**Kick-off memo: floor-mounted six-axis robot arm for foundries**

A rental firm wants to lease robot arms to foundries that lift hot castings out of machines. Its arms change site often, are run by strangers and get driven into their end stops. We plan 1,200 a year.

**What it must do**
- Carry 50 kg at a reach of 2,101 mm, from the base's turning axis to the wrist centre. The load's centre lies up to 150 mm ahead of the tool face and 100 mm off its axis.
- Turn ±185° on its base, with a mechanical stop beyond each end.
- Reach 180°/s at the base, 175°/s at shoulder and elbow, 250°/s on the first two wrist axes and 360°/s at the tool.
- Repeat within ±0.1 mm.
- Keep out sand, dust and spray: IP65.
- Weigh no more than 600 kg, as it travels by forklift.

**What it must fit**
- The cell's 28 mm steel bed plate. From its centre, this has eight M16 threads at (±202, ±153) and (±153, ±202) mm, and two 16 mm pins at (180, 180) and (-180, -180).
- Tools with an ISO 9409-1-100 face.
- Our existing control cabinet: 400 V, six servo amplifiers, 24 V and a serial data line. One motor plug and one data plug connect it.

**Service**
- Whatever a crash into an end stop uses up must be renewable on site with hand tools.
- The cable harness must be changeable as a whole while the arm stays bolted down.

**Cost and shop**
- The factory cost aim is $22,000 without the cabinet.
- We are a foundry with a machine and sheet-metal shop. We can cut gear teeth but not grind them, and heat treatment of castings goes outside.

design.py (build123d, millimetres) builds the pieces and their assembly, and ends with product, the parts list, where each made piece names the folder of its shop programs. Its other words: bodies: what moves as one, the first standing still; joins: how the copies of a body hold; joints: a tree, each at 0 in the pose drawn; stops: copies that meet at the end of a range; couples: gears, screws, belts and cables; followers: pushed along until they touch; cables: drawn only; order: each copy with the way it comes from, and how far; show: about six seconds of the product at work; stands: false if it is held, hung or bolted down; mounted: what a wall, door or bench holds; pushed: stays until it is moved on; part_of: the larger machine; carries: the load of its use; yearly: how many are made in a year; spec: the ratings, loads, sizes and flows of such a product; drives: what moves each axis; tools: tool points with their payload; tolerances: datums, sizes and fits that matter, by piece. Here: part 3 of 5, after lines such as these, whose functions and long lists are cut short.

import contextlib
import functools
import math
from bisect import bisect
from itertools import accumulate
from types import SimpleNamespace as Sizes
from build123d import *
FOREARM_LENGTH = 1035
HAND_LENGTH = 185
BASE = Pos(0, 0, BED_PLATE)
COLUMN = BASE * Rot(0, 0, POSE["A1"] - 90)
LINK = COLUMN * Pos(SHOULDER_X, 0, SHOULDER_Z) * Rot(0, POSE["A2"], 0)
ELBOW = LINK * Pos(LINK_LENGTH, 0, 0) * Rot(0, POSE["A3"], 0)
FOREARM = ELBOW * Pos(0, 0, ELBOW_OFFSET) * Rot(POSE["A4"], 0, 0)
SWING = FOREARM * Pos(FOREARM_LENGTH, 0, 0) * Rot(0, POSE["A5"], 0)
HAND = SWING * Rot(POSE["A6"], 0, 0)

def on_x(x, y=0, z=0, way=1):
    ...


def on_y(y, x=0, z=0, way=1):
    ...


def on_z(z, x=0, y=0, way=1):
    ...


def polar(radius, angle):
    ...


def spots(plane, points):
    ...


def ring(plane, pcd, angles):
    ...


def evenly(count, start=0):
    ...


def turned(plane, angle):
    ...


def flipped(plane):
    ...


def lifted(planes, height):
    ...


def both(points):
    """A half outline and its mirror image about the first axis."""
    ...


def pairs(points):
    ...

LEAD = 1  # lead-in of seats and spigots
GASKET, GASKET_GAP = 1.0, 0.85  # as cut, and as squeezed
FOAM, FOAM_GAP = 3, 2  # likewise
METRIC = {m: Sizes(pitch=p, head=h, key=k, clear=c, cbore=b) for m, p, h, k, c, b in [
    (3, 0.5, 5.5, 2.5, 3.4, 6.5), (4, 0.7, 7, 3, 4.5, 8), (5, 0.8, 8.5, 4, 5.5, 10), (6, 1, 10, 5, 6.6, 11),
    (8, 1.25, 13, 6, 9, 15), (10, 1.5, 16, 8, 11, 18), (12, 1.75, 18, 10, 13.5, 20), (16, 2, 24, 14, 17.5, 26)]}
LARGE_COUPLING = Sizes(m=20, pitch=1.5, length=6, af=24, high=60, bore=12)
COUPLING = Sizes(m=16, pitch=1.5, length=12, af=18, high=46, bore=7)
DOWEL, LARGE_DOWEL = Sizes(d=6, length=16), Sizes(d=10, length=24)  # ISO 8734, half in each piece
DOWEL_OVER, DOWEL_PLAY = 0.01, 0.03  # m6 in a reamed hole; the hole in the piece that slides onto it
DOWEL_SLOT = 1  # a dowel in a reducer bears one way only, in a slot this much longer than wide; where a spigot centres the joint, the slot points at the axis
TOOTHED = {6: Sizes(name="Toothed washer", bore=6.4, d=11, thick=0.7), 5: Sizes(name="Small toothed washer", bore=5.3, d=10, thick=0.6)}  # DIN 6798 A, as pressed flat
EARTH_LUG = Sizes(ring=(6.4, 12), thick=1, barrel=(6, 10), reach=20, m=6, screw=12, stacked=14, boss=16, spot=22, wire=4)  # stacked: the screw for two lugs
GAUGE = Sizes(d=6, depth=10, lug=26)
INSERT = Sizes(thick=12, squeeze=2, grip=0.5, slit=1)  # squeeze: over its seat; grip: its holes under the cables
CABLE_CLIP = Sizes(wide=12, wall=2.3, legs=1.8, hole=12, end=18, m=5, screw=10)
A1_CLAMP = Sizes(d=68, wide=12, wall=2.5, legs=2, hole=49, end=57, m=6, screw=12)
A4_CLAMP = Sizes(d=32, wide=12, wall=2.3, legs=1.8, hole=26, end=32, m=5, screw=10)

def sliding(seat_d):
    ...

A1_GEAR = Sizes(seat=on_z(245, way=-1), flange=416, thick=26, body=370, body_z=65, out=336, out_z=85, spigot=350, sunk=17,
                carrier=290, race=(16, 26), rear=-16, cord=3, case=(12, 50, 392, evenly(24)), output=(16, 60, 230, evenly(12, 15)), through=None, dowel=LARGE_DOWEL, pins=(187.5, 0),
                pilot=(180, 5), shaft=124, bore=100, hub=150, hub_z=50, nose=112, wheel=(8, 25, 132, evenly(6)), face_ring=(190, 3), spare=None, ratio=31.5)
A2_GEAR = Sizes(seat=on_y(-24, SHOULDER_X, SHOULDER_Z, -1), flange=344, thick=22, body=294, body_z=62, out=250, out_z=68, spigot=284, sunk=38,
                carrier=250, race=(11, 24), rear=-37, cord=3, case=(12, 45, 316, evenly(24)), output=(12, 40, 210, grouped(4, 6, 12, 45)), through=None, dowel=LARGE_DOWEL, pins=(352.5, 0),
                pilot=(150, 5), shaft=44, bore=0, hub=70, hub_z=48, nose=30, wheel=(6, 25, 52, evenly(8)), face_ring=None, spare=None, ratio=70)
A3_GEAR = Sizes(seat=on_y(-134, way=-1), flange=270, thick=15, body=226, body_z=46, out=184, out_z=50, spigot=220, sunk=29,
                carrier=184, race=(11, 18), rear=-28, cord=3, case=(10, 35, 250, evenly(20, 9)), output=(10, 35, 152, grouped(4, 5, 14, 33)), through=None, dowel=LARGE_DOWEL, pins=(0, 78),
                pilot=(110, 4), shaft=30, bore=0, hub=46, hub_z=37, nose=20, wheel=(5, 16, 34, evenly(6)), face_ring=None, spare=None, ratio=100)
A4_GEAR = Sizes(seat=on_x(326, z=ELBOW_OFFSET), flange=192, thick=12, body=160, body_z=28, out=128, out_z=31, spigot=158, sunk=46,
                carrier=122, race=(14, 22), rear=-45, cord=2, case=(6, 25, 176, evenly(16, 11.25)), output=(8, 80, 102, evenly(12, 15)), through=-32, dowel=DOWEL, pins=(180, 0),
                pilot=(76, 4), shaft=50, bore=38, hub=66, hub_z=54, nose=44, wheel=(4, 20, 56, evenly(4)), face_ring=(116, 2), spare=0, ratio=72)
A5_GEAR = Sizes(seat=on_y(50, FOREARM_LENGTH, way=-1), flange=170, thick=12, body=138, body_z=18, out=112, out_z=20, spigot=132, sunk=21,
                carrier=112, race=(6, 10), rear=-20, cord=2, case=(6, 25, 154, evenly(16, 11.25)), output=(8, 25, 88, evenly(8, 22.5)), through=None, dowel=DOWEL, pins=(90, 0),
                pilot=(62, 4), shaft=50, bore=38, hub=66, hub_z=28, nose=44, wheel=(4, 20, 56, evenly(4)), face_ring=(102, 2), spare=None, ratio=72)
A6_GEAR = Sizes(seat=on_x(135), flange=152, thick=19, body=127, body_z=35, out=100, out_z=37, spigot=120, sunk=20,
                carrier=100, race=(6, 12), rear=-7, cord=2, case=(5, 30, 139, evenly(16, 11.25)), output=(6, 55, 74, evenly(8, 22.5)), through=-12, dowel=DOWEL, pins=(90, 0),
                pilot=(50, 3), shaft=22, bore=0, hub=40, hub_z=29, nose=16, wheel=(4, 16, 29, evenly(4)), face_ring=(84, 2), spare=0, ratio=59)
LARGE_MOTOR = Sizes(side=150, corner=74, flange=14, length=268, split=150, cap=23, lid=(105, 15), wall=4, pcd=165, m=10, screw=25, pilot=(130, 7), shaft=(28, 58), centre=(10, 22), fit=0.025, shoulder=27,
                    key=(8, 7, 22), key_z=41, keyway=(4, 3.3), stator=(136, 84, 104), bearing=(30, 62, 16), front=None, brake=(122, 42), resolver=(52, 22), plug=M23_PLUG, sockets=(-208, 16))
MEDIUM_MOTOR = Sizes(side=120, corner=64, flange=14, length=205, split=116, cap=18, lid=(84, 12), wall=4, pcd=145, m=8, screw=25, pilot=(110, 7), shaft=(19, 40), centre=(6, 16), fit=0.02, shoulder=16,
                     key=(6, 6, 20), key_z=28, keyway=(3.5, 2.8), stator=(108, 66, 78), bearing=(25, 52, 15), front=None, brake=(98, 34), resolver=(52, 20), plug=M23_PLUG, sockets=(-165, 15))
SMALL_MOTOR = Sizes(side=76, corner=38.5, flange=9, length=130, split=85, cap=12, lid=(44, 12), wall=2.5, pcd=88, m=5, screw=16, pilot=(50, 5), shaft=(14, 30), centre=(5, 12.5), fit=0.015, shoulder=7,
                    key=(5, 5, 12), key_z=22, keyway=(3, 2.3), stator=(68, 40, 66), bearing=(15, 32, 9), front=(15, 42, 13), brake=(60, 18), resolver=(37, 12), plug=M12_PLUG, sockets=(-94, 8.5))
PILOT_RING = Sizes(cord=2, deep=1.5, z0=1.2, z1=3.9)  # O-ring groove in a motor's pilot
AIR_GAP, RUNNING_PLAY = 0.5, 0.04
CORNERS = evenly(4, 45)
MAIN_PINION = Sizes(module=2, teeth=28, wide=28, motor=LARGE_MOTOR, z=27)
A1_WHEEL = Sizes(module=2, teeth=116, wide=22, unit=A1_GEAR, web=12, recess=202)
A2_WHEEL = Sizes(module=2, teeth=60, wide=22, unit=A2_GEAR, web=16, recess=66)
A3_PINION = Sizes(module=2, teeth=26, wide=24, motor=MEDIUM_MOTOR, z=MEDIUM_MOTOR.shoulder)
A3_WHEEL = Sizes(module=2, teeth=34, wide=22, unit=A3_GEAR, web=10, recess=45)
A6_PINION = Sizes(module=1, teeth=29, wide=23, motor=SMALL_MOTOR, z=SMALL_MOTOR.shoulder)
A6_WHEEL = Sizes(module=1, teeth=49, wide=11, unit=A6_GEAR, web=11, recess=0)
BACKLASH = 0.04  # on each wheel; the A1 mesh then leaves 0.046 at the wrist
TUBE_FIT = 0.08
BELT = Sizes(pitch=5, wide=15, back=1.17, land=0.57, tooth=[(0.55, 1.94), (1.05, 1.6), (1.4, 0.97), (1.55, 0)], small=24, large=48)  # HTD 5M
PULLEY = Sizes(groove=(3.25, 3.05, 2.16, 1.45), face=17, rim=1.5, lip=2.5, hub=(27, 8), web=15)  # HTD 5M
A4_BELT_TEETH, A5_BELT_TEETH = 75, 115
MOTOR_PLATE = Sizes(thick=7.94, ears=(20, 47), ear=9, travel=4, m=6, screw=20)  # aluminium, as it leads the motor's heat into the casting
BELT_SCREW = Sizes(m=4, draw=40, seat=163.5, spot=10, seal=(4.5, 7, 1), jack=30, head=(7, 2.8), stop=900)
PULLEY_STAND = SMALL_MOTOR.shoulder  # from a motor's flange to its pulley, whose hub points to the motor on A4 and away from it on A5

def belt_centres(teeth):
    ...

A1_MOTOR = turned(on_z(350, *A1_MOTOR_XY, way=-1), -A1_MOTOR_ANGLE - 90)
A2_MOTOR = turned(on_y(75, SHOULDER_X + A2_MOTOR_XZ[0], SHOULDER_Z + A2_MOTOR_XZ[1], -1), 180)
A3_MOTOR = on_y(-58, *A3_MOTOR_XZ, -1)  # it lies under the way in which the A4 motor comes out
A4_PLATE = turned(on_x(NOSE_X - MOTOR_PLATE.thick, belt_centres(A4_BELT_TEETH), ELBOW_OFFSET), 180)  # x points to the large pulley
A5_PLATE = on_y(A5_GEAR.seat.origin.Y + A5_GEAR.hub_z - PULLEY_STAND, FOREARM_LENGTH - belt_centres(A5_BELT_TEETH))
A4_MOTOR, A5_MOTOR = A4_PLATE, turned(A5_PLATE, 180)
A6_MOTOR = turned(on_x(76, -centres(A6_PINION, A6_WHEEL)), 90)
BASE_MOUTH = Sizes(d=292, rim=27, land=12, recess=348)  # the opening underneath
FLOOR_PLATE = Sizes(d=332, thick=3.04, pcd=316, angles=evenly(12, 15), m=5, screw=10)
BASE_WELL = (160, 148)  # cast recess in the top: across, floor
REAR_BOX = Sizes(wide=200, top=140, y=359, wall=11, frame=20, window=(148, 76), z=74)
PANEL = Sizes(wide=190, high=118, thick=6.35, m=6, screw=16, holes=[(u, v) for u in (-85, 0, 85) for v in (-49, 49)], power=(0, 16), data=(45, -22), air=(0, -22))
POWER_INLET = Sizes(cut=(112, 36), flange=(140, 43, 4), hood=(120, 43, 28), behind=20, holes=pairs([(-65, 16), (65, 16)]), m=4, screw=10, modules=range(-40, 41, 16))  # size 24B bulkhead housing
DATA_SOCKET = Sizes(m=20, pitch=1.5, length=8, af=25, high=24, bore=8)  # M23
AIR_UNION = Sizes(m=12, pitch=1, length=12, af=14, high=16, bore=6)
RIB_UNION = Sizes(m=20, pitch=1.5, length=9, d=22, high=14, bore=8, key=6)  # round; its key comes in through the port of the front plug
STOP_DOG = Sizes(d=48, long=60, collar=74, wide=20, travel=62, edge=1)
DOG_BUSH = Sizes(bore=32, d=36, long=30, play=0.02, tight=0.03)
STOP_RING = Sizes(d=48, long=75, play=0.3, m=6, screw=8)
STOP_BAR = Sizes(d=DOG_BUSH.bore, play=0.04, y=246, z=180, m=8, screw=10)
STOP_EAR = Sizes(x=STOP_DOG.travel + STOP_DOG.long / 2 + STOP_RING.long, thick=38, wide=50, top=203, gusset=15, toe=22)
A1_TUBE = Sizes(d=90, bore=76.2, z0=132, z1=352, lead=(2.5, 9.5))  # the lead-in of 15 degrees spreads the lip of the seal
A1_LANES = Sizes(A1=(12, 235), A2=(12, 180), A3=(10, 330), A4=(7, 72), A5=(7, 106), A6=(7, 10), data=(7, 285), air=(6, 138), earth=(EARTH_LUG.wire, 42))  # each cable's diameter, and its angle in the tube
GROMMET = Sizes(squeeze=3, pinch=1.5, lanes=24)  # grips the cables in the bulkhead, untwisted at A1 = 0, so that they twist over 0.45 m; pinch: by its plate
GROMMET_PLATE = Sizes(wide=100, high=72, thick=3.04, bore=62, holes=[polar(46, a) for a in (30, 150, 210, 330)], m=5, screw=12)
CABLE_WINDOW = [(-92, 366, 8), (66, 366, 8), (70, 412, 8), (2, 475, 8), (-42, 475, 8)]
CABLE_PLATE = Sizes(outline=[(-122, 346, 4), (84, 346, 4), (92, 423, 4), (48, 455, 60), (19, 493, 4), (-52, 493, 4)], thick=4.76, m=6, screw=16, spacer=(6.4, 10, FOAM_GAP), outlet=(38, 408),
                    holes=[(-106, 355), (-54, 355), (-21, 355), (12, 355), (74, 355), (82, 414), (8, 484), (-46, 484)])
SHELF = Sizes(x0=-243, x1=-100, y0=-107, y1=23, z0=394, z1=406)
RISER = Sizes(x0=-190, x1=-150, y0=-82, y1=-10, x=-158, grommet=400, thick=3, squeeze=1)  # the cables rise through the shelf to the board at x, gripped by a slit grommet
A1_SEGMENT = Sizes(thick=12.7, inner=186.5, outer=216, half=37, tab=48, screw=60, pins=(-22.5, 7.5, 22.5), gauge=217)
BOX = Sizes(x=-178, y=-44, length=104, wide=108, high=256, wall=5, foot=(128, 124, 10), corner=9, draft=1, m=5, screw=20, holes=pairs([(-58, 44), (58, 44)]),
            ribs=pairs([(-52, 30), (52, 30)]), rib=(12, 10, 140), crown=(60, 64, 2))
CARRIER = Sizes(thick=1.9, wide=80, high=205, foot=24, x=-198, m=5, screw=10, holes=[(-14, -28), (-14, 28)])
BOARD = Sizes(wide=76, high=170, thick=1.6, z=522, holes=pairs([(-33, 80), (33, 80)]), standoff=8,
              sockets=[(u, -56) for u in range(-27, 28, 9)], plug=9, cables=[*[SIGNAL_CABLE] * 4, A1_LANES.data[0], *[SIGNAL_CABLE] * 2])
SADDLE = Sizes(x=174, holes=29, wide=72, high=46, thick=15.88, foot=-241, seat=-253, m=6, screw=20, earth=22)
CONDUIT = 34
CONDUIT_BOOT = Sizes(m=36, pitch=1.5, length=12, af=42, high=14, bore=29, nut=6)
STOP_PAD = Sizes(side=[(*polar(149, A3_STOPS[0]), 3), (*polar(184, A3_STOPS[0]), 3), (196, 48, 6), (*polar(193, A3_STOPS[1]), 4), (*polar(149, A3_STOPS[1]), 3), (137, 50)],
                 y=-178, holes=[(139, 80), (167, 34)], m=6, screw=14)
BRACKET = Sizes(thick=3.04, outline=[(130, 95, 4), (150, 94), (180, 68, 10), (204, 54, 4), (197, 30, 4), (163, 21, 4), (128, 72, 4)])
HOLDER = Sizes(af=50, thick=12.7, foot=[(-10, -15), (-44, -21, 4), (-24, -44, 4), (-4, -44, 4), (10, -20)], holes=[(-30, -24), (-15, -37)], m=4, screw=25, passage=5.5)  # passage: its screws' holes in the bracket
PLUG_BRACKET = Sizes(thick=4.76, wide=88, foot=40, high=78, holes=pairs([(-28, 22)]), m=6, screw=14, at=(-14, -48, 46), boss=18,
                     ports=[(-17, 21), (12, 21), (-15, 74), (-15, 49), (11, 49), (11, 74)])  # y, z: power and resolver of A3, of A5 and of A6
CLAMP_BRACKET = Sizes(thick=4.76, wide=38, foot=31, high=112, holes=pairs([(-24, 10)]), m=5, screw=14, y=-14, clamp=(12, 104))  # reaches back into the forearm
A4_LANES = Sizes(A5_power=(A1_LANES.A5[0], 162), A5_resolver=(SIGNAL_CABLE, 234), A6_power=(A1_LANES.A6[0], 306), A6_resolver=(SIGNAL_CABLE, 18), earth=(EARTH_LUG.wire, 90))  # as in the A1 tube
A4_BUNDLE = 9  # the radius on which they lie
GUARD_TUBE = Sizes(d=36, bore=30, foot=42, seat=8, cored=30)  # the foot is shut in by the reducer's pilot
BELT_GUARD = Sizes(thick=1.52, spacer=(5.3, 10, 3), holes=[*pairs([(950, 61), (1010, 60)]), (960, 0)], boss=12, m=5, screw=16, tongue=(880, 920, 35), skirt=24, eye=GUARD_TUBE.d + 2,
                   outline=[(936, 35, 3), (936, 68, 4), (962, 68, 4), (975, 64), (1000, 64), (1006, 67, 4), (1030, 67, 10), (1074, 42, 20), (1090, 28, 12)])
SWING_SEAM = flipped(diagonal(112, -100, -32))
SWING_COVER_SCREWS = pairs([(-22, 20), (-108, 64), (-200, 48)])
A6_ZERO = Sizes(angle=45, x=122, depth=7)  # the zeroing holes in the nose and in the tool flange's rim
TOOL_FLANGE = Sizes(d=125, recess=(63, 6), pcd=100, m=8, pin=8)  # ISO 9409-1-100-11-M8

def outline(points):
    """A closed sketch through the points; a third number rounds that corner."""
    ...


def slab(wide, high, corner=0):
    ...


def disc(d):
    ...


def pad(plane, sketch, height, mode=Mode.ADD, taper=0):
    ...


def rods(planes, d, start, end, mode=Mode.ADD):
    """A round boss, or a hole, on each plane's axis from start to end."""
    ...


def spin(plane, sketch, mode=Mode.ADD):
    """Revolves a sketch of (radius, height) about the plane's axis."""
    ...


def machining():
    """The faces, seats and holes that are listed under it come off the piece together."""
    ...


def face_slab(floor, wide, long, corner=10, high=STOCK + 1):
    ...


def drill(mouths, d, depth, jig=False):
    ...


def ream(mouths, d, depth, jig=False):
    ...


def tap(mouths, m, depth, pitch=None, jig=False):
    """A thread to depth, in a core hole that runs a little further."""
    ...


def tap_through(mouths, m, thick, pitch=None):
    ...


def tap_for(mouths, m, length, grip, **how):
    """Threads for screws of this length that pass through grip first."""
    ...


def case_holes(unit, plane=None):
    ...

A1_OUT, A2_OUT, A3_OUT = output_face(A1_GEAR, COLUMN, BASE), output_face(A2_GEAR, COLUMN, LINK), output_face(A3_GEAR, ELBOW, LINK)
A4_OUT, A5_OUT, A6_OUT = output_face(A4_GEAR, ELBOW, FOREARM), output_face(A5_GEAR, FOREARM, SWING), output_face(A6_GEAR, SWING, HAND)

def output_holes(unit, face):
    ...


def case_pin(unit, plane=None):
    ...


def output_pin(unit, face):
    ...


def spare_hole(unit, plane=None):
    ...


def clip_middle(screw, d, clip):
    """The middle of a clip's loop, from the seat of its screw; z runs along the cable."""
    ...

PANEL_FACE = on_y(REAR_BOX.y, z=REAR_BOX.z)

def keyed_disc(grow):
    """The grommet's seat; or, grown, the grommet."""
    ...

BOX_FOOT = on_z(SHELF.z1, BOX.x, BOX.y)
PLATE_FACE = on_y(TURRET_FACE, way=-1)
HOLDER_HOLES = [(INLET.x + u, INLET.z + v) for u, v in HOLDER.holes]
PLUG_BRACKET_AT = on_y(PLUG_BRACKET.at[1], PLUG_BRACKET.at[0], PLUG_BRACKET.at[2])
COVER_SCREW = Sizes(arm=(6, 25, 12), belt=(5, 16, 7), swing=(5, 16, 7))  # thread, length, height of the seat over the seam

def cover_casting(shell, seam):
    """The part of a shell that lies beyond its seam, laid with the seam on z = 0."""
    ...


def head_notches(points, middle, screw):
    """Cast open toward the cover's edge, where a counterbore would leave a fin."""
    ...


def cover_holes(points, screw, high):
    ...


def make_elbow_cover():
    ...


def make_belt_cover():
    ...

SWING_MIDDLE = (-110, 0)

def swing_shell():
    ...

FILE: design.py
@functools.cache
def swing_cover_casting():
    room = pad(A6_MOTOR.offset(1), slab(SMALL_MOTOR.side + 4, SMALL_MOTOR.side + 4, 6), -5, Mode.PRIVATE)
    with BuildPart() as cover:
        add(cover_casting(swing_shell() - room, SWING_SEAM))
        head_notches(SWING_COVER_SCREWS[2:], SWING_MIDDLE, COVER_SCREW.swing)
    return cover.part


@functools.cache
def make_swing_cover():
    with BuildPart() as cover, machining():
        add(swing_cover_casting())
        face_slab(on_z(0, -110, way=-1), 290, 190)
        cover_holes(SWING_COVER_SCREWS, COVER_SCREW.swing, 90)
    return cover.part


# ================================================================ gears
def facing(plane, other):
    """The plane, turned so that its x points at the other's axis."""
    there = plane.to_local_coords(other.origin)
    return turned(plane, math.degrees(math.atan2(there.Y, there.X)))


def teeth_outline(gear):
    """Involute teeth of 20 degrees, with one tooth on +x."""
    pitch_r = gear.module * gear.teeth / 2
    base_r, root_r, tip_r = pitch_r * math.cos(math.radians(20)), pitch_r - 1.25 * gear.module, pitch_r + gear.module

    def half_angle(r):
        roll = math.acos(min(base_r / r, 1))
        at_pitch = (math.pi / 2 * gear.module - BACKLASH) / (2 * pitch_r) + math.tan(math.radians(20)) - math.radians(20)
        return math.degrees(at_pitch - math.tan(roll) + roll)
    start, step, edges = max(base_r, root_r), 360 / gear.teeth, []
    for middle in evenly(gear.teeth):
        up, down = ([polar(r, middle + side * half_angle(r)) for r in (start, (start + tip_r) / 2, tip_r)] for side in (-1, 1))
        feet = [polar(root_r, middle + a) for a in (-half_angle(start), half_angle(start), step - half_angle(start))]
        edges += [Edge.make_three_point_arc(*up), Edge.make_line(up[2], down[2]), Edge.make_three_point_arc(*down), Edge.make_line(feet[1], feet[2])]
        if start > root_r:
            edges += [Edge.make_line(feet[0], up[0]), Edge.make_line(down[0], feet[1])]
    return Face(Wire(edges))


def tip_diameter(gear):
    return gear.module * (gear.teeth + 2)


def gear_blank(gear, bore, recess=0):
    """The turned section, with chamfered tips and a lead-in; a recess takes the screw heads."""
    r, tip, edge = bore / 2, tip_diameter(gear) / 2, gear.module / 2
    top = [(recess / 2, gear.wide), (recess / 2, gear.web), (r, gear.web)] if recess else [(r, gear.wide)]
    return [(r, 0.5), (r + 0.5, 0), (tip - edge, 0), (tip, edge), (tip, gear.wide - edge), (tip - edge, gear.wide), *top]


def hub_bore(motor):
    return motor.shaft[0] - motor.fit


def keyed_bore(motor, length):
    with BuildSketch() as bore:
        Circle(hub_bore(motor) / 2)
        Rectangle(motor.shaft[0] / 2 + motor.keyway[1], motor.key[0], align=(Align.MIN, Align.CENTER))
    pad(Plane.XY, bore.sketch, length, Mode.SUBTRACT)


def pinion(gear):
    with BuildPart() as part:
        spin(Plane.XY, outline(gear_blank(gear, hub_bore(gear.motor))))
        pad(Plane.XY, teeth_outline(gear), gear.wide, Mode.INTERSECT)
        keyed_bore(gear.motor, gear.wide)
    return part.part


def wheel_holes(unit, plane):
    return ring(plane, *unit.wheel[2:])


def wheel(gear):
    with BuildPart() as part, machining():
        spin(Plane.XY, outline(gear_blank(gear, gear.unit.nose, gear.recess)))
        pad(Plane.XY, teeth_outline(gear), gear.wide, Mode.INTERSECT)
        drill(wheel_holes(gear.unit, on_z(gear.web)), METRIC[gear.unit.wheel[0]].clear, gear.web + 1, jig=True)
    return part.part


def make_main_pinion():
    return pinion(MAIN_PINION)


def make_a3_pinion():
    return pinion(A3_PINION)


def make_a6_pinion():
    return pinion(A6_PINION)


def make_a1_wheel():
    return wheel(A1_WHEEL)


def make_a2_wheel():
    return wheel(A2_WHEEL)


def make_a3_wheel():
    return wheel(A3_WHEEL)


def make_a6_wheel():
    return wheel(A6_WHEEL)


# ================================================================ turned pieces
def tube_section(d, bore, length, foot, seat_deep, lead=(0.8, 0.8)):
    """The press fit is on the foot alone; the far end has the lead-in."""
    r, fit, out = bore / 2, (foot + TUBE_FIT) / 2, d / 2
    return [(r, 1), (r + 1, 0), (fit - 0.8, 0), (fit, 0.8), (fit, seat_deep), (out, seat_deep), (out, length - lead[1]), (out - lead[0], length), (r + 1, length), (r, length - 1)]


def guard_foot(unit, face):
    return flipped(face.offset(unit.pilot[1] + 0.5 + GUARD_TUBE.seat))


def guard_length(unit):
    return GUARD_TUBE.seat + unit.pilot[1] + unit.out_z + unit.hub_z + PULLEY_WIDE + 5.5


PULLEY_WIDE = PULLEY.face + 2 * PULLEY.rim
TUBES = Sizes(a1=(A1_TUBE.d, A1_TUBE.bore, A1_TUBE.z1 - A1_TUBE.z0, A1_TUBE.d, BASE_WELL[1] - A1_TUBE.z0, A1_TUBE.lead),
              a4=(GUARD_TUBE.d, GUARD_TUBE.bore, guard_length(A4_GEAR), GUARD_TUBE.foot, GUARD_TUBE.seat),
              a5=(GUARD_TUBE.d, GUARD_TUBE.bore, guard_length(A5_GEAR), GUARD_TUBE.foot, GUARD_TUBE.seat))


def guard_tube(sizes):
    with BuildPart() as tube:
        spin(Plane.XY, outline(tube_section(*sizes)))
    return tube.part


def make_a1_guard_tube():
    return guard_tube(TUBES.a1)


def make_a4_guard_tube():
    return guard_tube(TUBES.a4)


def make_a5_guard_tube():
    return guard_tube(TUBES.a5)


def dog_section():
    """Half of the dog, from its bore at one end to the middle of its collar."""
    dog, r = STOP_DOG, DOG_BUSH.d / 2
    end, side = dog.long / 2, dog.wide / 2
    return [(r, end - LEAD), (r + LEAD, end), (dog.d / 2 - dog.edge, end), (dog.d / 2, end - dog.edge), (dog.d / 2, side + dog.edge), (dog.d / 2 + dog.edge, side),
            (dog.collar / 2 - dog.edge, side), (dog.collar / 2, side - dog.edge)]


def make_stop_dog():
    with BuildPart() as dog:
        spin(Plane.XY, outline(both(dog_section())))
    return dog.part


FLANGE_THICK = HAND_LENGTH - A6_OUT.origin.X


def flange_section():
    r, top, (recess, deep), (pilot, high) = TOOL_FLANGE.d / 2, FLANGE_THICK, TOOL_FLANGE.recess, A6_GEAR.pilot
    return [(0, high + 0.5), (pilot / 2, high + 0.5), (pilot / 2, 0.5), (pilot / 2 + 0.5, 0), (r - 0.5, 0), (r, 0.5), (r, top - 1.5), (r - 1.5, top),
            (recess / 2 + LEAD, top), (recess / 2, top - LEAD), (recess / 2, top - deep), (0, top - deep)]


def make_tool_flange():
    face = on_z(FLANGE_THICK)
    with BuildPart() as flange, machining():
        spin(Plane.XY, outline(flange_section()))
        angles = evenly(12, 90)
        ream(ring(face, TOOL_FLANGE.pcd, angles[:1]), TOOL_FLANGE.pin, 9, jig=True)
        tap_through(ring(face, TOOL_FLANGE.pcd, angles[1:]), TOOL_FLANGE.m, FLANGE_THICK)
        tap(output_holes(A6_GEAR, on_z(0, way=-1)), A6_GEAR.output[0], 7.5, jig=True)
        ream(output_pin(A6_GEAR, on_z(0, way=-1)), DOWEL.d, DOWEL.length / 2, jig=True)
        ream([Plane(Rot(0, 0, A6_ZERO.angle) * on_x(TOOL_FLANGE.d / 2, z=FLANGE_THICK / 2).location)], GAUGE.d, A6_ZERO.depth, jig=True)
    return flange.part


# ================================================================ plate and sheet
def flat_piece(sketch, thick):
    with BuildPart() as piece:
        pad(Plane.XY, sketch, thick)
    return piece.part


def pierced(sketch, *holes):
    """A sketch less round holes, given as (diameter, places)."""
    with BuildSketch() as flat:
        add(sketch)
        for d, places in holes:
            with Locations(*places):
                Circle(d / 2, mode=Mode.SUBTRACT)
    return flat.sketch


def motor_plate_flat():
    half, (x, y), ear = SMALL_MOTOR.side / 2, MOTOR_PLATE.ears, MOTOR_PLATE.ear
    with BuildSketch() as flat:
        add(outline(both([(-half, half, 6), (x - ear - 3, half, 3), (x - ear - 3, y + ear, 6), (x + ear + 3, y + ear, 6), (half, half, 6)])))
        Circle(SMALL_MOTOR.pilot[0] / 2 + 0.1, mode=Mode.SUBTRACT)
        with Locations(*pairs([MOTOR_PLATE.ears])):  # the plate slides to tension the belt
            SlotCenterToCenter(MOTOR_PLATE.travel, METRIC[MOTOR_PLATE.m].clear, mode=Mode.SUBTRACT)
    return flat.sketch


def make_motor_plate():
    with BuildPart() as plate, machining():
        pad(Plane.XY, motor_plate_flat(), MOTOR_PLATE.thick)
        tap_through(ring(on_z(MOTOR_PLATE.thick), SMALL_MOTOR.pcd, CORNERS), SMALL_MOTOR.m, MOTOR_PLATE.thick)
        edges = [on_x(side * SMALL_MOTOR.side / 2, z=MOTOR_PLATE.thick / 2, way=side) for side in (-1, 1)]
        tap_through(edges, BELT_SCREW.m, (SMALL_MOTOR.side - SMALL_MOTOR.pilot[0]) / 2)
    return plate.part


SEGMENT_ANGLES = [a for a in A1_GEAR.case[3] if min(a, 360 - a) < A1_SEGMENT.half]


def stop_cam_flat():
    cam, unit = A1_SEGMENT, A1_GEAR
    with BuildSketch() as flat:
        with BuildLine():
            for r in (cam.inner, cam.outer):
                ThreePointArc(polar(r, -cam.half), (r, 0), polar(r, cam.half))
            for side in (1, -1):
                Line(polar(cam.inner, side * cam.half), polar(cam.outer, side * cam.half))
        make_face()
        with Locations((STOP_BAR.y, 0)):
            Circle(cam.tab / 2)
            Rectangle(STOP_BAR.y - cam.outer + 5, cam.tab, align=(Align.MAX, Align.CENTER))
        fillet(flat.vertices().sort_by_distance((cam.outer, 0))[:2], 3)
        for angle in SEGMENT_ANGLES:  # open toward the reducer, where only a thin web would be left
            SlotCenterPoint(polar(cam.inner - 10, angle), polar(unit.case[2] / 2, angle), METRIC[unit.case[0]].clear, mode=Mode.SUBTRACT)
    return flat.sketch


def make_stop_cam():
    cam, top = A1_SEGMENT, on_z(A1_SEGMENT.thick)
    with BuildPart() as plate, machining():
        pad(Plane.XY, stop_cam_flat(), cam.thick)
        ream(ring(top, A1_GEAR.case[2], cam.pins), LARGE_DOWEL.d, cam.thick + 1, jig=True)
        ream(spots(top, [(cam.gauge, 0)]), GAUGE.d, cam.thick + 1, jig=True)
    return plate.part


def belt_guard_flat(half):
    """The guard without its skirts; the tongue is this wide to each side."""
    guard, (x0, x1, z) = BELT_GUARD, BELT_GUARD.tongue
    edge = z - 2 * guard.thick
    return pierced(outline(both([(x0, half), (x1, half), (x1, edge), (guard.outline[0][0], edge, 3), *guard.outline[1:]])), (METRIC[guard.m].clear, guard.holes), (guard.eye, [(FOREARM_LENGTH, 0)]))


def make_belt_guard():
    t, (x0, x1, z) = BELT_GUARD.thick, BELT_GUARD.tongue
    with BuildPart() as guard:
        pad(Plane.XY, belt_guard_flat(z - 2 * t), t)
        half = [(z - 2 * t - 1, 0), (z - t, 0, t), (z - t, -BELT_GUARD.skirt), (z, -BELT_GUARD.skirt), (z, t, 2 * t), (z - 2 * t - 1, t)]
        skirt = pad(on_x(x0), outline(half), x1 - x0)
        add(skirt.mirror(Plane.XZ))
    return guard.part


def floor_flat():
    return pierced(Circle(FLOOR_PLATE.d / 2, mode=Mode.PRIVATE), (METRIC[FLOOR_PLATE.m].clear, [polar(FLOOR_PLATE.pcd / 2, a) for a in FLOOR_PLATE.angles]))


def make_floor_plate():
    return flat_piece(floor_flat(), FLOOR_PLATE.thick)


def cable_plate_flat(hole=METRIC[CABLE_PLATE.m].clear):
    return pierced(outline(CABLE_PLATE.outline), (hole, CABLE_PLATE.holes))


def make_cable_plate():
    return flat_piece(pierced(cable_plate_flat(), (CONDUIT_BOOT.m + 0.5, [CABLE_PLATE.outlet])), CABLE_PLATE.thick)


def panel_flat(window, at=(0, 0)):
    with BuildSketch() as flat:
        add(pierced(slab(PANEL.wide, PANEL.high, 8), (METRIC[PANEL.m].clear, PANEL.holes)))
        with Locations(at):
            RectangleRounded(*window, mode=Mode.SUBTRACT)
    return flat.sketch


INLET_HOLES = [(PANEL.power[0] + u, PANEL.power[1] + v) for u, v in POWER_INLET.holes]


def connector_panel_flat():
    return panel_flat((*POWER_INLET.cut, 2), PANEL.power)


def make_connector_panel():
    face = on_z(PANEL.thick)
    with BuildPart() as panel, machining():
        pad(Plane.XY, connector_panel_flat(), PANEL.thick)
        tap_through(spots(face, INLET_HOLES), POWER_INLET.m, PANEL.thick)
        tap_through(spots(face, [PANEL.data]), DATA_SOCKET.m, PANEL.thick, DATA_SOCKET.pitch)
        tap_through(spots(face, [PANEL.air]), AIR_UNION.m, PANEL.thick, AIR_UNION.pitch)
    return panel.part


def make_conduit_bracket():
    return flat_piece(pierced(outline(BRACKET.outline), (METRIC[STOP_PAD.m].clear, STOP_PAD.holes), (HOLDER.passage, HOLDER_HOLES)), BRACKET.thick)


def holder_flat():
    with BuildSketch() as flat:
        RegularPolygon(HOLDER.af / 2, 6, major_radius=False)
        fillet(flat.vertices(), 3)
        add(outline(HOLDER.foot))
        Circle(CONDUIT / 2 + 0.5, mode=Mode.SUBTRACT)
    return flat.sketch


def make_conduit_holder():
    with BuildPart() as holder, machining():
        pad(Plane.XY, holder_flat(), HOLDER.thick)
        drill(spots(on_z(HOLDER.thick), HOLDER.holes), METRIC[HOLDER.m].clear, HOLDER.thick + 1, jig=True)
    return holder.part


SADDLE_SIDE = Plane((SADDLE.earth, SADDLE.wide / 2, SADDLE.thick / 2), (0, 0, 1), (0, 1, 0))  # for the link's earth lugs


def saddle_flat():
    half, r = SADDLE.wide / 2, CONDUIT / 2 + 2
    return outline(both([(SADDLE.high - 7, r, r - 1), (0, r), (0, half), (SADDLE.high, half, 14)]))


def make_conduit_saddle():
    with BuildPart() as saddle, machining():
        pad(Plane.XY, saddle_flat(), SADDLE.thick)
        tap_for([on_x(0, side * SADDLE.holes, SADDLE.thick / 2, -1) for side in (1, -1)], SADDLE.m, SADDLE.screw, SADDLE.foot - SADDLE.seat, jig=True)
        tap_through([SADDLE_SIDE], EARTH_LUG.m, (SADDLE.wide - CONDUIT) / 2 - 2)
    return saddle.part


STANDOFF_D = 4.2
CARRIER_BACK = on_x(-CARRIER.thick, z=BOARD.z - SHELF.z1)


def bent_angle(size):
    """The foot lies on z = 0 and points to -x; the upright's outer face is on x = 0."""
    t = size.thick
    pad(on_y(size.wide / 2, way=-1), outline([(-size.foot, 0), (0, 0, 2 * t), (0, size.high), (-t, size.high), (-t, t, t), (-size.foot, t)]), size.wide)
    rods(spots(Plane.XY, size.holes), METRIC[size.m].clear, 0, t, Mode.SUBTRACT)


def make_board_carrier():
    with BuildPart() as carrier, machining():
        bent_angle(CARRIER)
        drill(spots(CARRIER_BACK.offset(CARRIER.thick), BOARD.holes), STANDOFF_D, CARRIER.thick + 1, jig=True)
    return carrier.part


ARM_PORTS = spots(on_x(PLUG_BRACKET.at[0]), PLUG_BRACKET.ports)
CLAMP_HOLE = on_x(0, *CLAMP_BRACKET.clamp)


def make_plug_bracket():
    with BuildPart() as bracket, machining():
        bent_angle(PLUG_BRACKET)
        for coupling, mouths in ((LARGE_COUPLING, ARM_PORTS[:1]), (COUPLING, ARM_PORTS[1:])):
            tap_through([Plane(PLUG_BRACKET_AT.location.inverse() * p.location) for p in mouths], coupling.m, PLUG_BRACKET.thick, coupling.pitch)
    return bracket.part


def make_clamp_bracket():
    with BuildPart() as bracket, machining():
        bent_angle(CLAMP_BRACKET)
        tap_through([CLAMP_HOLE], A4_CLAMP.m, CLAMP_BRACKET.thick)
    return bracket.part


def grommet_plate_flat():
    plate = GROMMET_PLATE
    return pierced(slab(plate.wide, plate.high, 10), (plate.bore, [(0, 0)]), (METRIC[plate.m].clear, plate.holes))


def make_grommet_plate():
    return flat_piece(grommet_plate_flat(), GROMMET_PLATE.thick)


def make_resolver_board():
    return flat_piece(pierced(slab(BOARD.wide, BOARD.high), (3.2, BOARD.holes)), BOARD.thick)


# ================================================================ converter box and gaskets
def box_plan(inset, height):
    lean = inset + height * math.tan(math.radians(BOX.draft))
    x, y, cut = BOX.length / 2 - lean, BOX.wide / 2 - lean, BOX.corner
    return on_z(height) * outline([(sx * a, sy * b, 4) for sx, sy in ((1, 1), (-1, 1), (-1, -1), (1, -1)) for a, b in [(x, y - cut), (x - cut, y)][::sx * sy]]).face()


@functools.cache
def box_casting():
    with BuildPart() as box:
        loft([box_plan(0, 0), box_plan(0, BOX.high)])
        fillet(box.faces().sort_by(Axis.Z)[-1].edges(), 3.5)
        pad(on_z(BOX.high), slab(*BOX.crown[:2], 6), BOX.crown[2], taper=30)
        for rib in spots(Plane.XY, BOX.ribs):
            pad(rib, slab(*BOX.rib[:2], 3), BOX.rib[2], taper=BOX.draft)
        pad(on_z(-2), slab(*BOX.foot[:2], 12), BOX.foot[2] + 2, taper=2)
        loft([box_plan(BOX.wall, -3), box_plan(BOX.wall, BOX.high - BOX.wall)], mode=Mode.SUBTRACT)
    return box.part


def make_converter_box():
    with BuildPart() as box, machining():
        add(box_casting())
        face_slab(on_z(0, way=-1), BOX.foot[0] + 20, BOX.foot[1] + 20)
        drill(spots(on_z(0, way=-1), BOX.holes), METRIC[BOX.m].clear, BOX.foot[2] + 1)
    return box.part


def gasket_for(cover):
    """A flat gasket with the outline of the cover's sealing face."""
    land = max((f for f in cover.faces().filter_by(Plane.XY) if abs(f.center().Z) < 0.001), key=lambda f: f.area)
    with BuildPart() as gasket:
        extrude(land, GASKET, dir=(0, 0, 1))
    return gasket.part


def make_elbow_gasket():
    return gasket_for(make_elbow_cover())


def make_belt_gasket():
    return gasket_for(make_belt_cover())


def make_swing_gasket():
    return gasket_for(make_swing_cover())


def make_box_gasket():
    return gasket_for(make_converter_box())


def make_panel_gasket():
    return flat_piece(panel_flat((*REAR_BOX.window, 10)), GASKET)

def make_floor_gasket():
    return flat_piece(pierced(floor_flat(), (BASE_MOUTH.d, [(0, 0)])), GASKET)


def slit_rubber(sketch, thick, holes):
    """Each cable is laid in from the rim; holes are its diameter, its place and the angle of its slit."""
    with BuildSketch() as flat:
        add(sketch)
        for d, place, angle in holes:
            with Locations(Location(place, angle)):
                Circle((d - INSERT.grip) / 2, mode=Mode.SUBTRACT)
                Rectangle(30, INSERT.slit, align=(Align.MIN, Align.CENTER), mode=Mode.SUBTRACT)
    return flat_piece(flat.sketch, thick)


def round_lanes(lanes, radius):
    return [(d, polar(radius, angle), angle) for d, angle in vars(lanes).values()]


def make_cable_grommet():
    return slit_rubber(keyed_disc(GROMMET.squeeze), INSERT.thick, round_lanes(A1_LANES, GROMMET.lanes))


def make_a1_insert():
    return slit_rubber(disc(A1_CLAMP.d + INSERT.squeeze), INSERT.thick, round_lanes(A1_LANES, GROMMET.lanes))


def make_a4_insert():
    return slit_rubber(disc(A4_CLAMP.d + INSERT.squeeze), INSERT.thick, round_lanes(A4_LANES, A4_BUNDLE))


def make_riser_grommet():
    middle, size = (RISER.x0 + RISER.x1) / 2, [b - a + 2 * RISER.squeeze for a, b in ((RISER.x0, RISER.x1), (RISER.y0, RISER.y1))]
    holes = [(d, (RISER.x - middle, BOX.y + u - (RISER.y0 + RISER.y1) / 2), 0) for d, (u, _) in zip(BOARD.cables, BOARD.sockets)]
    return slit_rubber(slab(*size, 2), RISER.thick, holes)


def make_plate_gasket():
    with BuildSketch() as flat:
        add(cable_plate_flat(CABLE_PLATE.spacer[1]))
        add(outline(CABLE_WINDOW), mode=Mode.SUBTRACT)
    return flat_piece(flat.sketch, FOAM)


# ================================================================ bought: reducers
SEAL_WIDE = 5


def race_starts(unit):
    return unit.rear, unit.body_z - SEAL_WIDE - 1 - unit.race[1]


def o_ring_bore(unit):
    return unit.spigot + 4


def dowel_slots(mouths, size):
    """A blind slot under each mouth, along its x."""
    with BuildSketch() as sketch:
        SlotCenterToCenter(DOWEL_SLOT, size.d + DOWEL_PLAY)
    for mouth in mouths:
        pad(mouth, sketch.sketch, -size.length / 2 - 1, Mode.SUBTRACT)


def make_reducer_case(unit):
    r, spigot, groove = unit.carrier / 2 + 0.5, sliding(unit.spigot) / 2, o_ring_bore(unit) / 2 - 0.5
    with BuildPart() as case:
        spin(Plane.XY, outline([(r, -unit.sunk), (spigot - LEAD, -unit.sunk), (spigot, LEAD - unit.sunk), (spigot, 0),
                                (groove, 0), (groove, 0.8 * unit.cord), (groove + 1.5 * unit.cord, 0.8 * unit.cord), (groove + 1.5 * unit.cord, 0),
                                (unit.flange / 2 - 0.5, 0), (unit.flange / 2, 0.5), (unit.flange / 2, unit.thick - 1), (unit.flange / 2 - 1, unit.thick),
                                (unit.body / 2, unit.thick), (unit.body / 2, unit.body_z - 1.5), (unit.body / 2 - 1.5, unit.body_z), (r, unit.body_z)]))
        for z in race_starts(unit):
            rods([Plane.XY], unit.carrier + 2 * unit.race[0], z, z + unit.race[1], Mode.SUBTRACT)
        rods([Plane.XY], unit.carrier + 2 * unit.race[0], unit.body_z - SEAL_WIDE, unit.body_z, Mode.SUBTRACT)
        rods(case_holes(unit, Plane.XY), METRIC[unit.case[0]].clear, 0, unit.thick, Mode.SUBTRACT)
        dowel_slots([facing(flipped(p), Plane.XY) for p in case_pin(unit, Plane.XY)], unit.dowel)
        if unit is A1_GEAR:  # for the stop cam's dowels: the middle one takes the blow, the outer two its moment
            first, middle, last = ring(on_z(unit.thick), unit.case[2], A1_SEGMENT.pins)
            dowel_slots([turned(first, 90), middle, turned(last, 90)], unit.dowel)
        if unit.spare is not None:
            rods(spare_hole(unit, Plane.XY), GAUGE.d + DOWEL_PLAY, 0, unit.thick, Mode.SUBTRACT)
    return case.part


def output_thread_depth(unit):
    return 2.2 * unit.output[0]


def make_reducer_output(unit):
    r, pilot, top = unit.carrier / 2, sliding(unit.pilot[0]) / 2, unit.out_z + unit.pilot[1]
    plate = [(r, unit.body_z + 1), (unit.out / 2, unit.body_z + 1)] if unit.out > unit.carrier else []
    screw, holes = METRIC[unit.output[0]], output_holes(unit, Plane.XY)
    with BuildPart() as output:
        spin(Plane.XY, outline([(unit.bore / 2, -unit.sunk), (r, -unit.sunk), *plate, (unit.out / 2, unit.out_z), (pilot, unit.out_z), (pilot, top - 0.5), (pilot - 0.5, top), (unit.bore / 2, top)]))
        rods([Plane.XY], unit.shaft + RUNNING_PLAY, -unit.sunk, unit.body_z - 5.5, Mode.SUBTRACT)
        rods([Plane.XY], unit.shaft + 9, 3.9 - unit.sunk, 10.1 - unit.sunk, Mode.SUBTRACT)
        if unit.face_ring:
            groove, cord = unit.face_ring[0] / 2 - 0.5, unit.face_ring[1]
            spin(on_z(unit.out_z), outline([(groove, 0), (groove, -0.8 * cord), (groove + 1.5 * cord, -0.8 * cord), (groove + 1.5 * cord, 0)]), Mode.SUBTRACT)
        if unit.through:
            rods(holes, screw.clear, -unit.sunk, unit.out_z, Mode.SUBTRACT)
            rods(holes, screw.cbore, -unit.sunk, unit.through, Mode.SUBTRACT)
        else:
            rods(holes, unit.output[0], unit.out_z - output_thread_depth(unit), unit.out_z, Mode.SUBTRACT)
        dowel_slots([facing(p, Plane.XY) for p in output_pin(unit, on_z(unit.out_z))], unit.dowel)
    return output.part


def make_reducer_input(unit):
    """Built on its hub's face, with z pointing out of the reducer."""
    r, nose, hub, end = unit.bore / 2, sliding(unit.nose) / 2, unit.sunk + 0.5 - unit.hub_z, 6 - unit.body_z - unit.hub_z
    with BuildPart() as shaft:
        spin(Plane.XY, outline([(r, 9), (nose - 0.5, 9), (nose, 8.5), (nose, 0), (unit.hub / 2, 0), (unit.hub / 2, hub), (unit.shaft / 2, hub), (unit.shaft / 2, end), (r, end)]))
        spin(on_z(hub - 4.5), outline([(r + 1, 0), (unit.shaft / 2 + 4, 0), (unit.shaft / 2 + 4, -6), (r + 1, -6)]))  # the shaft's locating bearing
        rods(wheel_holes(unit, Plane.XY), unit.wheel[0], hub, 0, Mode.SUBTRACT)
    return shaft.part


def make_bearing(bore, outside, wide):
    r, out, third = (bore + RUNNING_PLAY) / 2, outside / 2, (outside - bore) / 6
    with BuildPart() as bearing:
        spin(Plane.XY, outline([(r, 0), (r + third, 0), (r + third, 0.6), (out - third, 0.6), (out - third, 0), (out, 0),
                                (out, wide), (out - third, wide), (out - third, wide - 0.6), (r + third, wide - 0.6), (r + third, wide), (r, wide)]))
    return bearing.part


def make_main_bearing(unit):
    return make_bearing(unit.carrier, unit.carrier + 2 * unit.race[0], unit.race[1])


def make_lip_seal(bore, outside, wide):
    """The lip is drawn as moulded, inside the shaft that spreads it."""
    r, h = bore / 2, (outside - bore) / 2
    section = [(0.93, 0), (1, 0.1), (1, 0.9), (0.93, 1), (0.72, 1), (0.72, 0.28), (0.34, 0.28), (0.4, 0.9), (0.26, 0.95), (-0.11, 0.72), (0.22, 0.28), (0.24, 0)]
    with BuildPart() as seal:
        spin(Plane.XY, outline([(r + a * h, b * wide) for a, b in section]))
    return seal.part


def make_output_seal(unit):
    return make_lip_seal(unit.carrier, unit.carrier + 2 * unit.race[0], SEAL_WIDE)


def make_o_ring(bore, cord):
    with BuildPart() as o_ring:
        Torus((bore + cord) / 2, cord / 2)
    return o_ring.part


# ================================================================ bought: servo motors
def motor_outline(motor, inset=0):
    half = motor.side / 2 - inset
    cut = round((motor.corner - inset) * math.sqrt(2) - half, 1)
    return outline([(sx * a, sy * b, 3) for sx, sy in ((1, 1), (-1, 1), (-1, -1), (1, -1)) for a, b in [(half, cut), (cut, half)][::sx * sy]])


def front_bearing(motor):
    return motor.front or motor.bearing


def motor_stack(motor):
    """Where the parts begin along the shaft."""
    rear = -motor.split - motor.bearing[2]
    brake = rear - 1 - motor.brake[1]
    return Sizes(front=3 - front_bearing(motor)[2], pack=-(motor.split + motor.flange + motor.stator[2]) / 2, rear=rear, brake=brake, resolver=brake - 2 - motor.resolver[1])


def motor_sockets(motor, flange=Plane.XY, way=1):
    """Power and resolver socket; x is the way that the plug's cable leaves."""
    z, y = motor.sockets
    return [Plane(flange.location * Plane((motor.side / 2, side * y, z), (0, 0, way), (1, 0, 0)).location) for side in (1, -1)]


def pilot_ring(motor):
    return round(motor.pilot[0] - 2 * PILOT_RING.deep), PILOT_RING.cord


def make_motor_frame(motor):
    with BuildPart() as frame:
        pad(Plane.XY, slab(motor.side, motor.side, motor.side / 12), -motor.flange)
        pad(Plane.XY, motor_outline(motor), -motor.split)
        rods([Plane.XY], sliding(motor.pilot[0]), 0, motor.pilot[1])
        chamfer(frame.faces().sort_by(Axis.Z)[-1].edges(), 0.5)
        groove = pilot_ring(motor)[0] / 2
        spin(Plane.XY, outline([(groove, PILOT_RING.z0), (groove + 3, PILOT_RING.z0), (groove + 3, PILOT_RING.z1), (groove, PILOT_RING.z1)]), Mode.SUBTRACT)
        rods([Plane.XY], motor.stator[0], -motor.split, -motor.flange, Mode.SUBTRACT)
        rods([Plane.XY], front_bearing(motor)[1], -motor.flange - 1, 3, Mode.SUBTRACT)
        rods([Plane.XY], motor.bearing[0] + 0.5, 0, motor.pilot[1], Mode.SUBTRACT)
        rods(ring(Plane.XY, motor.pcd, CORNERS), METRIC[motor.m].clear, -motor.flange, 0, Mode.SUBTRACT)
    return frame.part


def make_motor_rear_housing(motor):
    at, edge = motor_stack(motor), motor.side / 60
    with BuildPart() as rear:
        pad(on_z(-motor.split), motor_outline(motor), motor.split + motor.cap - motor.length)
        chamfer([e for f in rear.faces().filter_by(Plane.XY) for e in f.edges()], edge)
        pad(on_z(motor.cap - motor.length), slab(motor.lid[0], *motor.lid), -motor.cap)
        fillet(rear.faces().sort_by(Axis.Z)[0].edges(), 2 * edge)
        rods(ring(on_z(motor.cap - motor.length), 1.72 * motor.corner + 4, CORNERS), motor.m, -motor.m / 2, 1)
        rods(motor_sockets(motor), motor.plug.m, -2, motor.plug.socket)
        rods([Plane.XY], motor.bearing[1], at.rear - 1, -motor.split, Mode.SUBTRACT)
        rods([Plane.XY], motor.brake[0], at.brake, at.rear - 1, Mode.SUBTRACT)
        rods([Plane.XY], motor.resolver[0], motor.wall - motor.length, at.brake, Mode.SUBTRACT)
    return rear.part


def make_stator(motor):
    out, bore, long = motor.stator
    r, turns = bore / 2 + AIR_GAP, (motor.split - motor.flange - long) / 2 - 1
    with BuildPart() as stator:
        spin(Plane.XY, outline([(r, 0), (r + 2, 0), (r + 2, -turns, 1.5), (out / 2 - 3, -turns, 1.5), (out / 2 - 3, 0), (out / 2, 0), (out / 2, long),
                                (out / 2 - 3, long), (out / 2 - 3, long + turns, 1.5), (r + 2, long + turns, 1.5), (r + 2, long), (r, long)]))
    return stator.part


def key_plane(motor, flange=Plane.XY):
    return Plane(flange.location * Plane((motor.shaft[0] / 2 - motor.keyway[0], 0, motor.key_z), (0, 0, 1), (1, 0, 0)).location)


def make_key(motor):
    with BuildPart() as key:
        with BuildSketch():
            SlotOverall(motor.key[2], motor.key[0])
        extrude(amount=motor.key[1])
    return key.part


def make_rotor(motor):
    at = motor_stack(motor)
    with BuildPart() as rotor:
        rods([Plane.XY], motor.shaft[0], 0, motor.shaft[1])
        chamfer(rotor.faces().sort_by(Axis.Z)[-1].edges(), 0.5)
        rods([Plane.XY], motor.bearing[0], at.resolver, motor.shoulder)
        rods([Plane.XY], motor.bearing[0] + 5, 0.1 - motor.split, at.front - 0.1)
        rods([Plane.XY], motor.stator[1], at.pack, at.pack + motor.stator[2])
        add(key_plane(motor).location * make_key(motor), mode=Mode.SUBTRACT)
        rods([on_z(motor.shaft[1])], motor.centre[0], -motor.centre[1], 0, Mode.SUBTRACT)
    return rotor.part


def make_motor_ring(motor, sizes):
    """Brake or resolver, round the shaft."""
    (d, long), r = sizes, motor.bearing[0] / 2 + AIR_GAP
    with BuildPart() as unit:
        spin(Plane.XY, outline([(r, 0), (d / 2, 0), (d / 2, 0.6 * long), (d / 2 - 3, 0.6 * long), (d / 2 - 3, 0.8 * long), (d / 2, 0.8 * long), (d / 2, long), (r, long)]))
    return unit.part


def make_angled_plug(plug):
    r = plug.d / 2
    with BuildPart() as angled:
        spin(on_x(0, z=plug.high), outline([(0, -r - 1), (r, -r - 1, r / 2), (r, plug.tail - 4), (r - 2, plug.tail), (0, plug.tail)]))
        rods([Plane.XY], plug.d - 2, 0, plug.high)
        rods([Plane.XY], plug.nut[0], 0, plug.nut[1])
        rods([Plane.XY], plug.m, 0, plug.socket + 0.5, Mode.SUBTRACT)
    return angled.part


# ================================================================ bought: belts and pulleys
def pitch_radius(teeth):
    return teeth * BELT.pitch / (2 * math.pi)


def belt_point(teeth, s, h=0):
    """The point s along the loop, clockwise from the top of the small pulley, and h outside the pitch line."""
    small, large, span = pitch_radius(BELT.small), pitch_radius(BELT.large), belt_centres(teeth)
    a = math.asin((small - large) / span)
    run, wrap = span * math.cos(a), large * (math.pi - 2 * a)
    if s < run:
        return (small + h) * math.sin(a) + s * math.cos(a), (small + h) * math.cos(a) - s * math.sin(a)
    if s < run + wrap:
        t = math.pi / 2 - a - (s - run) / large
        return span + (large + h) * math.cos(t), (large + h) * math.sin(t)
    s -= run + wrap
    if s < run:
        return span + (large + h) * math.sin(a) - s * math.cos(a), -(large + h) * math.cos(a) - s * math.sin(a)
    t = a - math.pi / 2 - (s - run) / small
    return (small + h) * math.cos(t), (small + h) * math.sin(t)


def make_belt(teeth):
    half = [(u, -BELT.land - depth) for u, depth in BELT.tooth]
    inside = [belt_point(teeth, (k + 0.5) * BELT.pitch + u, h) for k in range(teeth) for u, h in [(-u, h) for u, h in half[::-1]] + half]
    small, large, span = pitch_radius(BELT.small) + BELT.back, pitch_radius(BELT.large) + BELT.back, belt_centres(teeth)
    a = math.degrees(math.acos((small - large) / span))
    one, two = polar(small, a), (span + polar(large, a)[0], polar(large, a)[1])
    with BuildPart() as belt:
        with BuildLine() as back:
            Line(one, two)
            ThreePointArc(two, (span + large, 0), (two[0], -two[1]))
            Line((two[0], -two[1]), (one[0], -one[1]))
            ThreePointArc((one[0], -one[1]), (-small, 0), one)
        extrude(Face(back.wire(), [Wire.make_polygon(inside)]), BELT.wide, dir=(0, 0, 1))
    return belt.part


def pulley_rim(teeth, z, flanged):
    """Teeth from z up, with one groove on +x. Only the small pulley has flanges, so that the belt slides off the large one."""
    r, (mouth, floor, depth, corner) = pitch_radius(teeth) - BELT.land, PULLEY.groove
    groove = outline([(0.3, mouth / 2), (-depth, floor / 2, corner), (-depth, -floor / 2, corner), (0.3, -mouth / 2)])
    with BuildSketch() as rim:
        Circle(r)
        with PolarLocations(r, teeth):
            add(groove, mode=Mode.SUBTRACT)
    pad(on_z(z), rim.sketch, PULLEY_WIDE)
    if flanged:
        rods([on_z(z), on_z(z + PULLEY_WIDE - PULLEY.rim)], 2 * (r + PULLEY.lip), 0, PULLEY.rim)


def make_small_pulley():
    with BuildPart() as pulley:
        rods([Plane.XY], PULLEY.hub[0], 0, PULLEY.hub[1])
        pulley_rim(BELT.small, PULLEY.hub[1], True)
        keyed_bore(SMALL_MOTOR, PULLEY.hub[1] + PULLEY_WIDE)
    return pulley.part


def make_large_pulley():
    with BuildPart() as pulley:
        pulley_rim(BELT.large, 0, False)
        rods([Plane.XY], A4_GEAR.nose, 0, PULLEY_WIDE, Mode.SUBTRACT)
        rods(wheel_holes(A4_GEAR, Plane.XY), METRIC[A4_GEAR.wheel[0]].clear, 0, PULLEY_WIDE, Mode.SUBTRACT)
        rods(wheel_holes(A4_GEAR, Plane.XY), METRIC[A4_GEAR.wheel[0]].cbore, PULLEY.web, PULLEY_WIDE, Mode.SUBTRACT)
    return pulley.part


# ================================================================ bought: fasteners and fittings
def hexagon(af):
    with BuildSketch() as sketch:
        RegularPolygon(af / 2, 6, major_radius=False)
    return sketch.sketch


def shank(m, length):
    return [(0, -length), (m / 2 - 0.6, -length), (m / 2, 0.6 - length), (m / 2, 0)]


@functools.cache
def make_cap_screw(m, length):
    r = METRIC[m].head / 2
    with BuildPart() as screw:
        spin(Plane.XY, outline([*shank(m, length), (r, 0), (r, 0.9 * m), (r - 0.1 * m, m), (0, m)]))
        pad(on_z(m), hexagon(METRIC[m].key), -0.55 * m, Mode.SUBTRACT)
    return screw.part


def make_hexagon_bolt(m, length, head):
    af, high = head
    with BuildPart() as bolt:
        spin(Plane.XY, outline([*shank(m, length), (af / 2, 0), (0.58 * af, 0.15 * high), (0.58 * af, 0.85 * high), (af / 2, high), (0, high)]))
        pad(on_z(-length), hexagon(af), length + high, Mode.INTERSECT)
    return bolt.part


def make_ring(bore, outside, thick):
    with BuildPart() as washer:
        rods([Plane.XY], outside, 0, thick)
        rods([Plane.XY], bore, 0, thick, Mode.SUBTRACT)
    return washer.part


def make_screw_plug(plug):
    with BuildPart() as part:
        spin(Plane.XY, outline([*shank(plug.m, plug.length), (plug.collar / 2, 0), (plug.collar / 2, plug.high - 0.5), (plug.collar / 2 - 0.5, plug.high), (0, plug.high)]))
        pad(on_z(plug.high), hexagon(plug.key), -plug.key, Mode.SUBTRACT)
    return part.part


def make_fitting(size):
    """A coupling, socket or union: thread, hexagon and a round nut."""
    r, hex_high = size.af / 2 - 0.5, size.high / 4
    with BuildPart() as fitting:
        spin(Plane.XY, outline([*shank(size.m, size.length), (r - 2, 0), (r - 2, hex_high + 2), (r, hex_high + 2), (r, size.high, 2), (0, size.high)]))
        pad(Plane.XY, hexagon(size.af), hex_high)
        rods([Plane.XY], size.bore, -size.length, size.high, Mode.SUBTRACT)
    return fitting.part


def make_rib_union():
    union = RIB_UNION
    with BuildPart() as fitting:
        spin(Plane.XY, outline([*shank(union.m, union.length), (union.d / 2, 0), (union.d / 2, union.high, 2), (0, union.high)]))
        rods([Plane.XY], union.bore, 0, union.high, Mode.SUBTRACT)
        pad(Plane.XY, hexagon(union.key), -union.length, Mode.SUBTRACT)
    return fitting.part


def make_locknut(size):
    with BuildPart() as nut:
        pad(Plane.XY, hexagon(size.af), size.nut)
        rods([Plane.XY], size.m, 0, size.nut, Mode.SUBTRACT)
    return nut.part


def make_buffer(size):
    with BuildPart() as buffer:
        spin(Plane.XY, outline([*shank(size.m, size.stud), (size.d / 2, 0), (size.d / 2, size.high, 4), (0, size.high)]))
    return buffer.part


RING_PORT = on_x(STOP_RING.d / 2, z=STOP_RING.long - STOP_RING.screw)


def make_stop_ring():
    with BuildPart() as crush_ring:
        add(make_ring(STOP_BAR.d + STOP_RING.play, STOP_RING.d, STOP_RING.long))
        chamfer(crush_ring.edges().filter_by(GeomType.CIRCLE), LEAD)
        rods([RING_PORT], STOP_RING.m, -STOP_RING.d / 2, 0, Mode.SUBTRACT)
    return crush_ring.part


def make_dowel(size):
    with BuildPart() as pin:
        rods([Plane.XY], size.d + DOWEL_OVER, 0, size.length)
        chamfer(pin.edges().filter_by(GeomType.CIRCLE), size.d / 10)
    return pin.part


def make_set_screw(m, length):
    with BuildPart() as screw:
        spin(Plane.XY, outline([*shank(m, length), (0, 0)]))
        pad(Plane.XY, hexagon(m / 2), -0.55 * m, Mode.SUBTRACT)
    return screw.part


def make_stop_bar():
    with BuildPart() as bar:
        rods([Plane.XY], STOP_BAR.d - STOP_BAR.play, 0, 2 * (STOP_EAR.x + STOP_EAR.thick))
        chamfer(bar.edges().filter_by(GeomType.CIRCLE), LEAD)
    return bar.part


def make_cable_clip(d, clip=CABLE_CLIP):
    """The cable runs along y; the screw is on the origin."""
    loop = clip_middle(Plane.XY, d, clip)
    with BuildPart() as band:
        pad(Plane.XY, outline(both([(-clip.hole, clip.wide / 2), (clip.end - clip.hole, clip.wide / 2, 4)])), clip.legs)
        rods([loop], d + 2 * clip.wall, -clip.wide / 2, clip.wide / 2)
        rods([loop], d, -clip.wide, clip.wide, Mode.SUBTRACT)
        rods([Plane.XY], TOOTHED[clip.m].bore, 0, clip.legs, Mode.SUBTRACT)
    return band.part


def make_power_inlet():
    inlet = POWER_INLET
    with BuildPart() as housing:
        pad(Plane.XY, slab(*inlet.flange[:2], 4), inlet.flange[2])
        pad(Plane.XY, slab(*inlet.hood[:2], 6), inlet.hood[2])
        pad(on_z(inlet.hood[2]), slab(inlet.hood[0] - 7, inlet.hood[1] - 7, 3), -14, Mode.SUBTRACT)
        pad(Plane.XY, slab(inlet.cut[0] - 1, inlet.cut[1] - 1, 3), -inlet.behind)
        rods(spots(on_z(inlet.hood[2] - 14), [(u, v) for u in inlet.modules for v in (-10, 0, 10)]), 4, 0, 10)
        rods(spots(Plane.XY, inlet.holes), METRIC[inlet.m].clear, 0, inlet.flange[2], Mode.SUBTRACT)
    return housing.part


def make_earth_lug():
    lug = EARTH_LUG
    with BuildPart() as terminal:
        rods([Plane.XY], lug.ring[1], 0, lug.thick)
        pad(on_z(0, lug.reach / 3), slab(lug.reach * 2 / 3, lug.barrel[0]), lug.thick)
        rods([on_x(lug.reach, z=lug.barrel[0] / 2 + 0.2)], lug.barrel[0], -lug.barrel[1], 0)
        rods([Plane.XY], lug.ring[0], 0, lug.thick, Mode.SUBTRACT)
    return terminal.part


# ================================================================ where the copies stand
FRAMES = dict(base=BASE, column=COLUMN, link=LINK, elbow=ELBOW, forearm=FOREARM, swing=SWING, hand=HAND)


def placed(link, planes):
    return [FRAMES[link] * p.location for p in planes]


def axis_drive(name, housing, carried, unit, motor, flange, pinion_gear=None, wheel_gear=None, plate=None, belt=0, hub_first=True, leads=1):
    """Reducer and motor sit in the housing link; the reducer's output is fast to the carried link. Teeth are turned into mesh."""
    hub = flipped(unit.seat.offset(-unit.hub_z))
    d = Sizes(name=name, housing=housing, carried=carried, unit=unit, motor=motor, flange=flange, plate=plate, plugs=lifted(motor_sockets(motor, flange, leads), 1))
    if belt:
        d.loop = plate.offset(PULLEY_STAND + hub_first * PULLEY.hub[1] + (PULLEY_WIDE - BELT.wide) / 2)
        on_small, on_large = spots(d.loop, [belt_point(belt, (k - 0.5) * BELT.pitch) for k in (belt, belt // 2 - 8)])
        d.rotor, d.wheel, d.ratio, d.web = facing(flange, on_small), facing(hub, on_large), BELT.large / BELT.small, PULLEY.web
        d.small = d.rotor.offset(PULLEY_STAND) if hub_first else flipped(d.rotor.offset(PULLEY_STAND + PULLEY_WIDE + PULLEY.hub[1]))
    else:
        d.rotor, d.wheel = facing(flange, hub), turned(facing(hub, flange), 180 / wheel_gear.teeth)
        d.small, d.ratio, d.web = d.rotor.offset(pinion_gear.z), -wheel_gear.teeth / pinion_gear.teeth, wheel_gear.web
    return d


A1 = axis_drive("A1", "column", "base", A1_GEAR, LARGE_MOTOR, A1_MOTOR, MAIN_PINION, A1_WHEEL, leads=-1)
A2 = axis_drive("A2", "column", "link", A2_GEAR, LARGE_MOTOR, A2_MOTOR, MAIN_PINION, A2_WHEEL)
A3 = axis_drive("A3", "elbow", "link", A3_GEAR, MEDIUM_MOTOR, A3_MOTOR, A3_PINION, A3_WHEEL)
A4 = axis_drive("A4", "elbow", "forearm", A4_GEAR, SMALL_MOTOR, A4_MOTOR, plate=A4_PLATE, belt=A4_BELT_TEETH)
A5 = axis_drive("A5", "forearm", "swing", A5_GEAR, SMALL_MOTOR, A5_MOTOR, plate=A5_PLATE, belt=A5_BELT_TEETH, hub_first=False)
A6 = axis_drive("A6", "swing", "hand", A6_GEAR, SMALL_MOTOR, A6_MOTOR, A6_PINION, A6_WHEEL, leads=-1)
AXES = [A1, A2, A3, A4, A5, A6]
for axis, face in zip(AXES, (A1_OUT, A2_OUT, A3_OUT, A4_OUT, A5_OUT, A6_OUT)):
    axis.face = face
MOTOR_AXES = {"Large": [A1, A2], "Medium": [A3], "Small": [A4, A5, A6]}


def at_case(d, z=0):
    return FRAMES[d.housing] * d.unit.seat.offset(z).location


def at_output(d):
    return FRAMES[d.carried] * d.face.offset(-d.unit.out_z).location


def at_face_ring(d):
    return FRAMES[d.carried] * d.face.offset(-0.4 * d.unit.face_ring[1]).location


def at_pilot_ring(d):
    return FRAMES[d.housing] * d.flange.offset((PILOT_RING.z0 + PILOT_RING.z1) / 2).location


def at_wheel(d):
    return FRAMES[d.housing] * d.wheel.location


def at_motors(size, *parts):
    """On each motor of this size: at its flange, or where these parts begin."""
    return [FRAMES[d.housing] * d.flange.offset(getattr(motor_stack(d.motor), part) if part else 0).location for d in MOTOR_AXES[size] for part in parts or [None]]


def at_rotors(size):
    return [FRAMES[d.housing] * d.rotor.location for d in MOTOR_AXES[size]]


def at_keys(size):
    return [place * key_plane(MOTOR_AXES[size][0].motor).location for place in at_rotors(size)]


def at_small(d):
    return FRAMES[d.housing] * d.small.location


def at_plugs(axes, which):
    return [FRAMES[d.housing] * d.plugs[which].location for d in axes]

PANEL_BACK, BOX_BACK, PLATE_BACK = PANEL_FACE.offset(GASKET_GAP), BOX_FOOT.offset(GASKET_GAP), PLATE_FACE.offset(FOAM_GAP)
PANEL_FRONT, PLATE_FRONT = PANEL_BACK.offset(PANEL.thick), PLATE_BACK.offset(CABLE_PLATE.thick)
POWER_AT, DATA_AT, AIR_AT = spots(PANEL_FRONT, [PANEL.power, PANEL.data, PANEL.air])
BOOT_AT = spots(PLATE_FRONT, [CABLE_PLATE.outlet])[0]
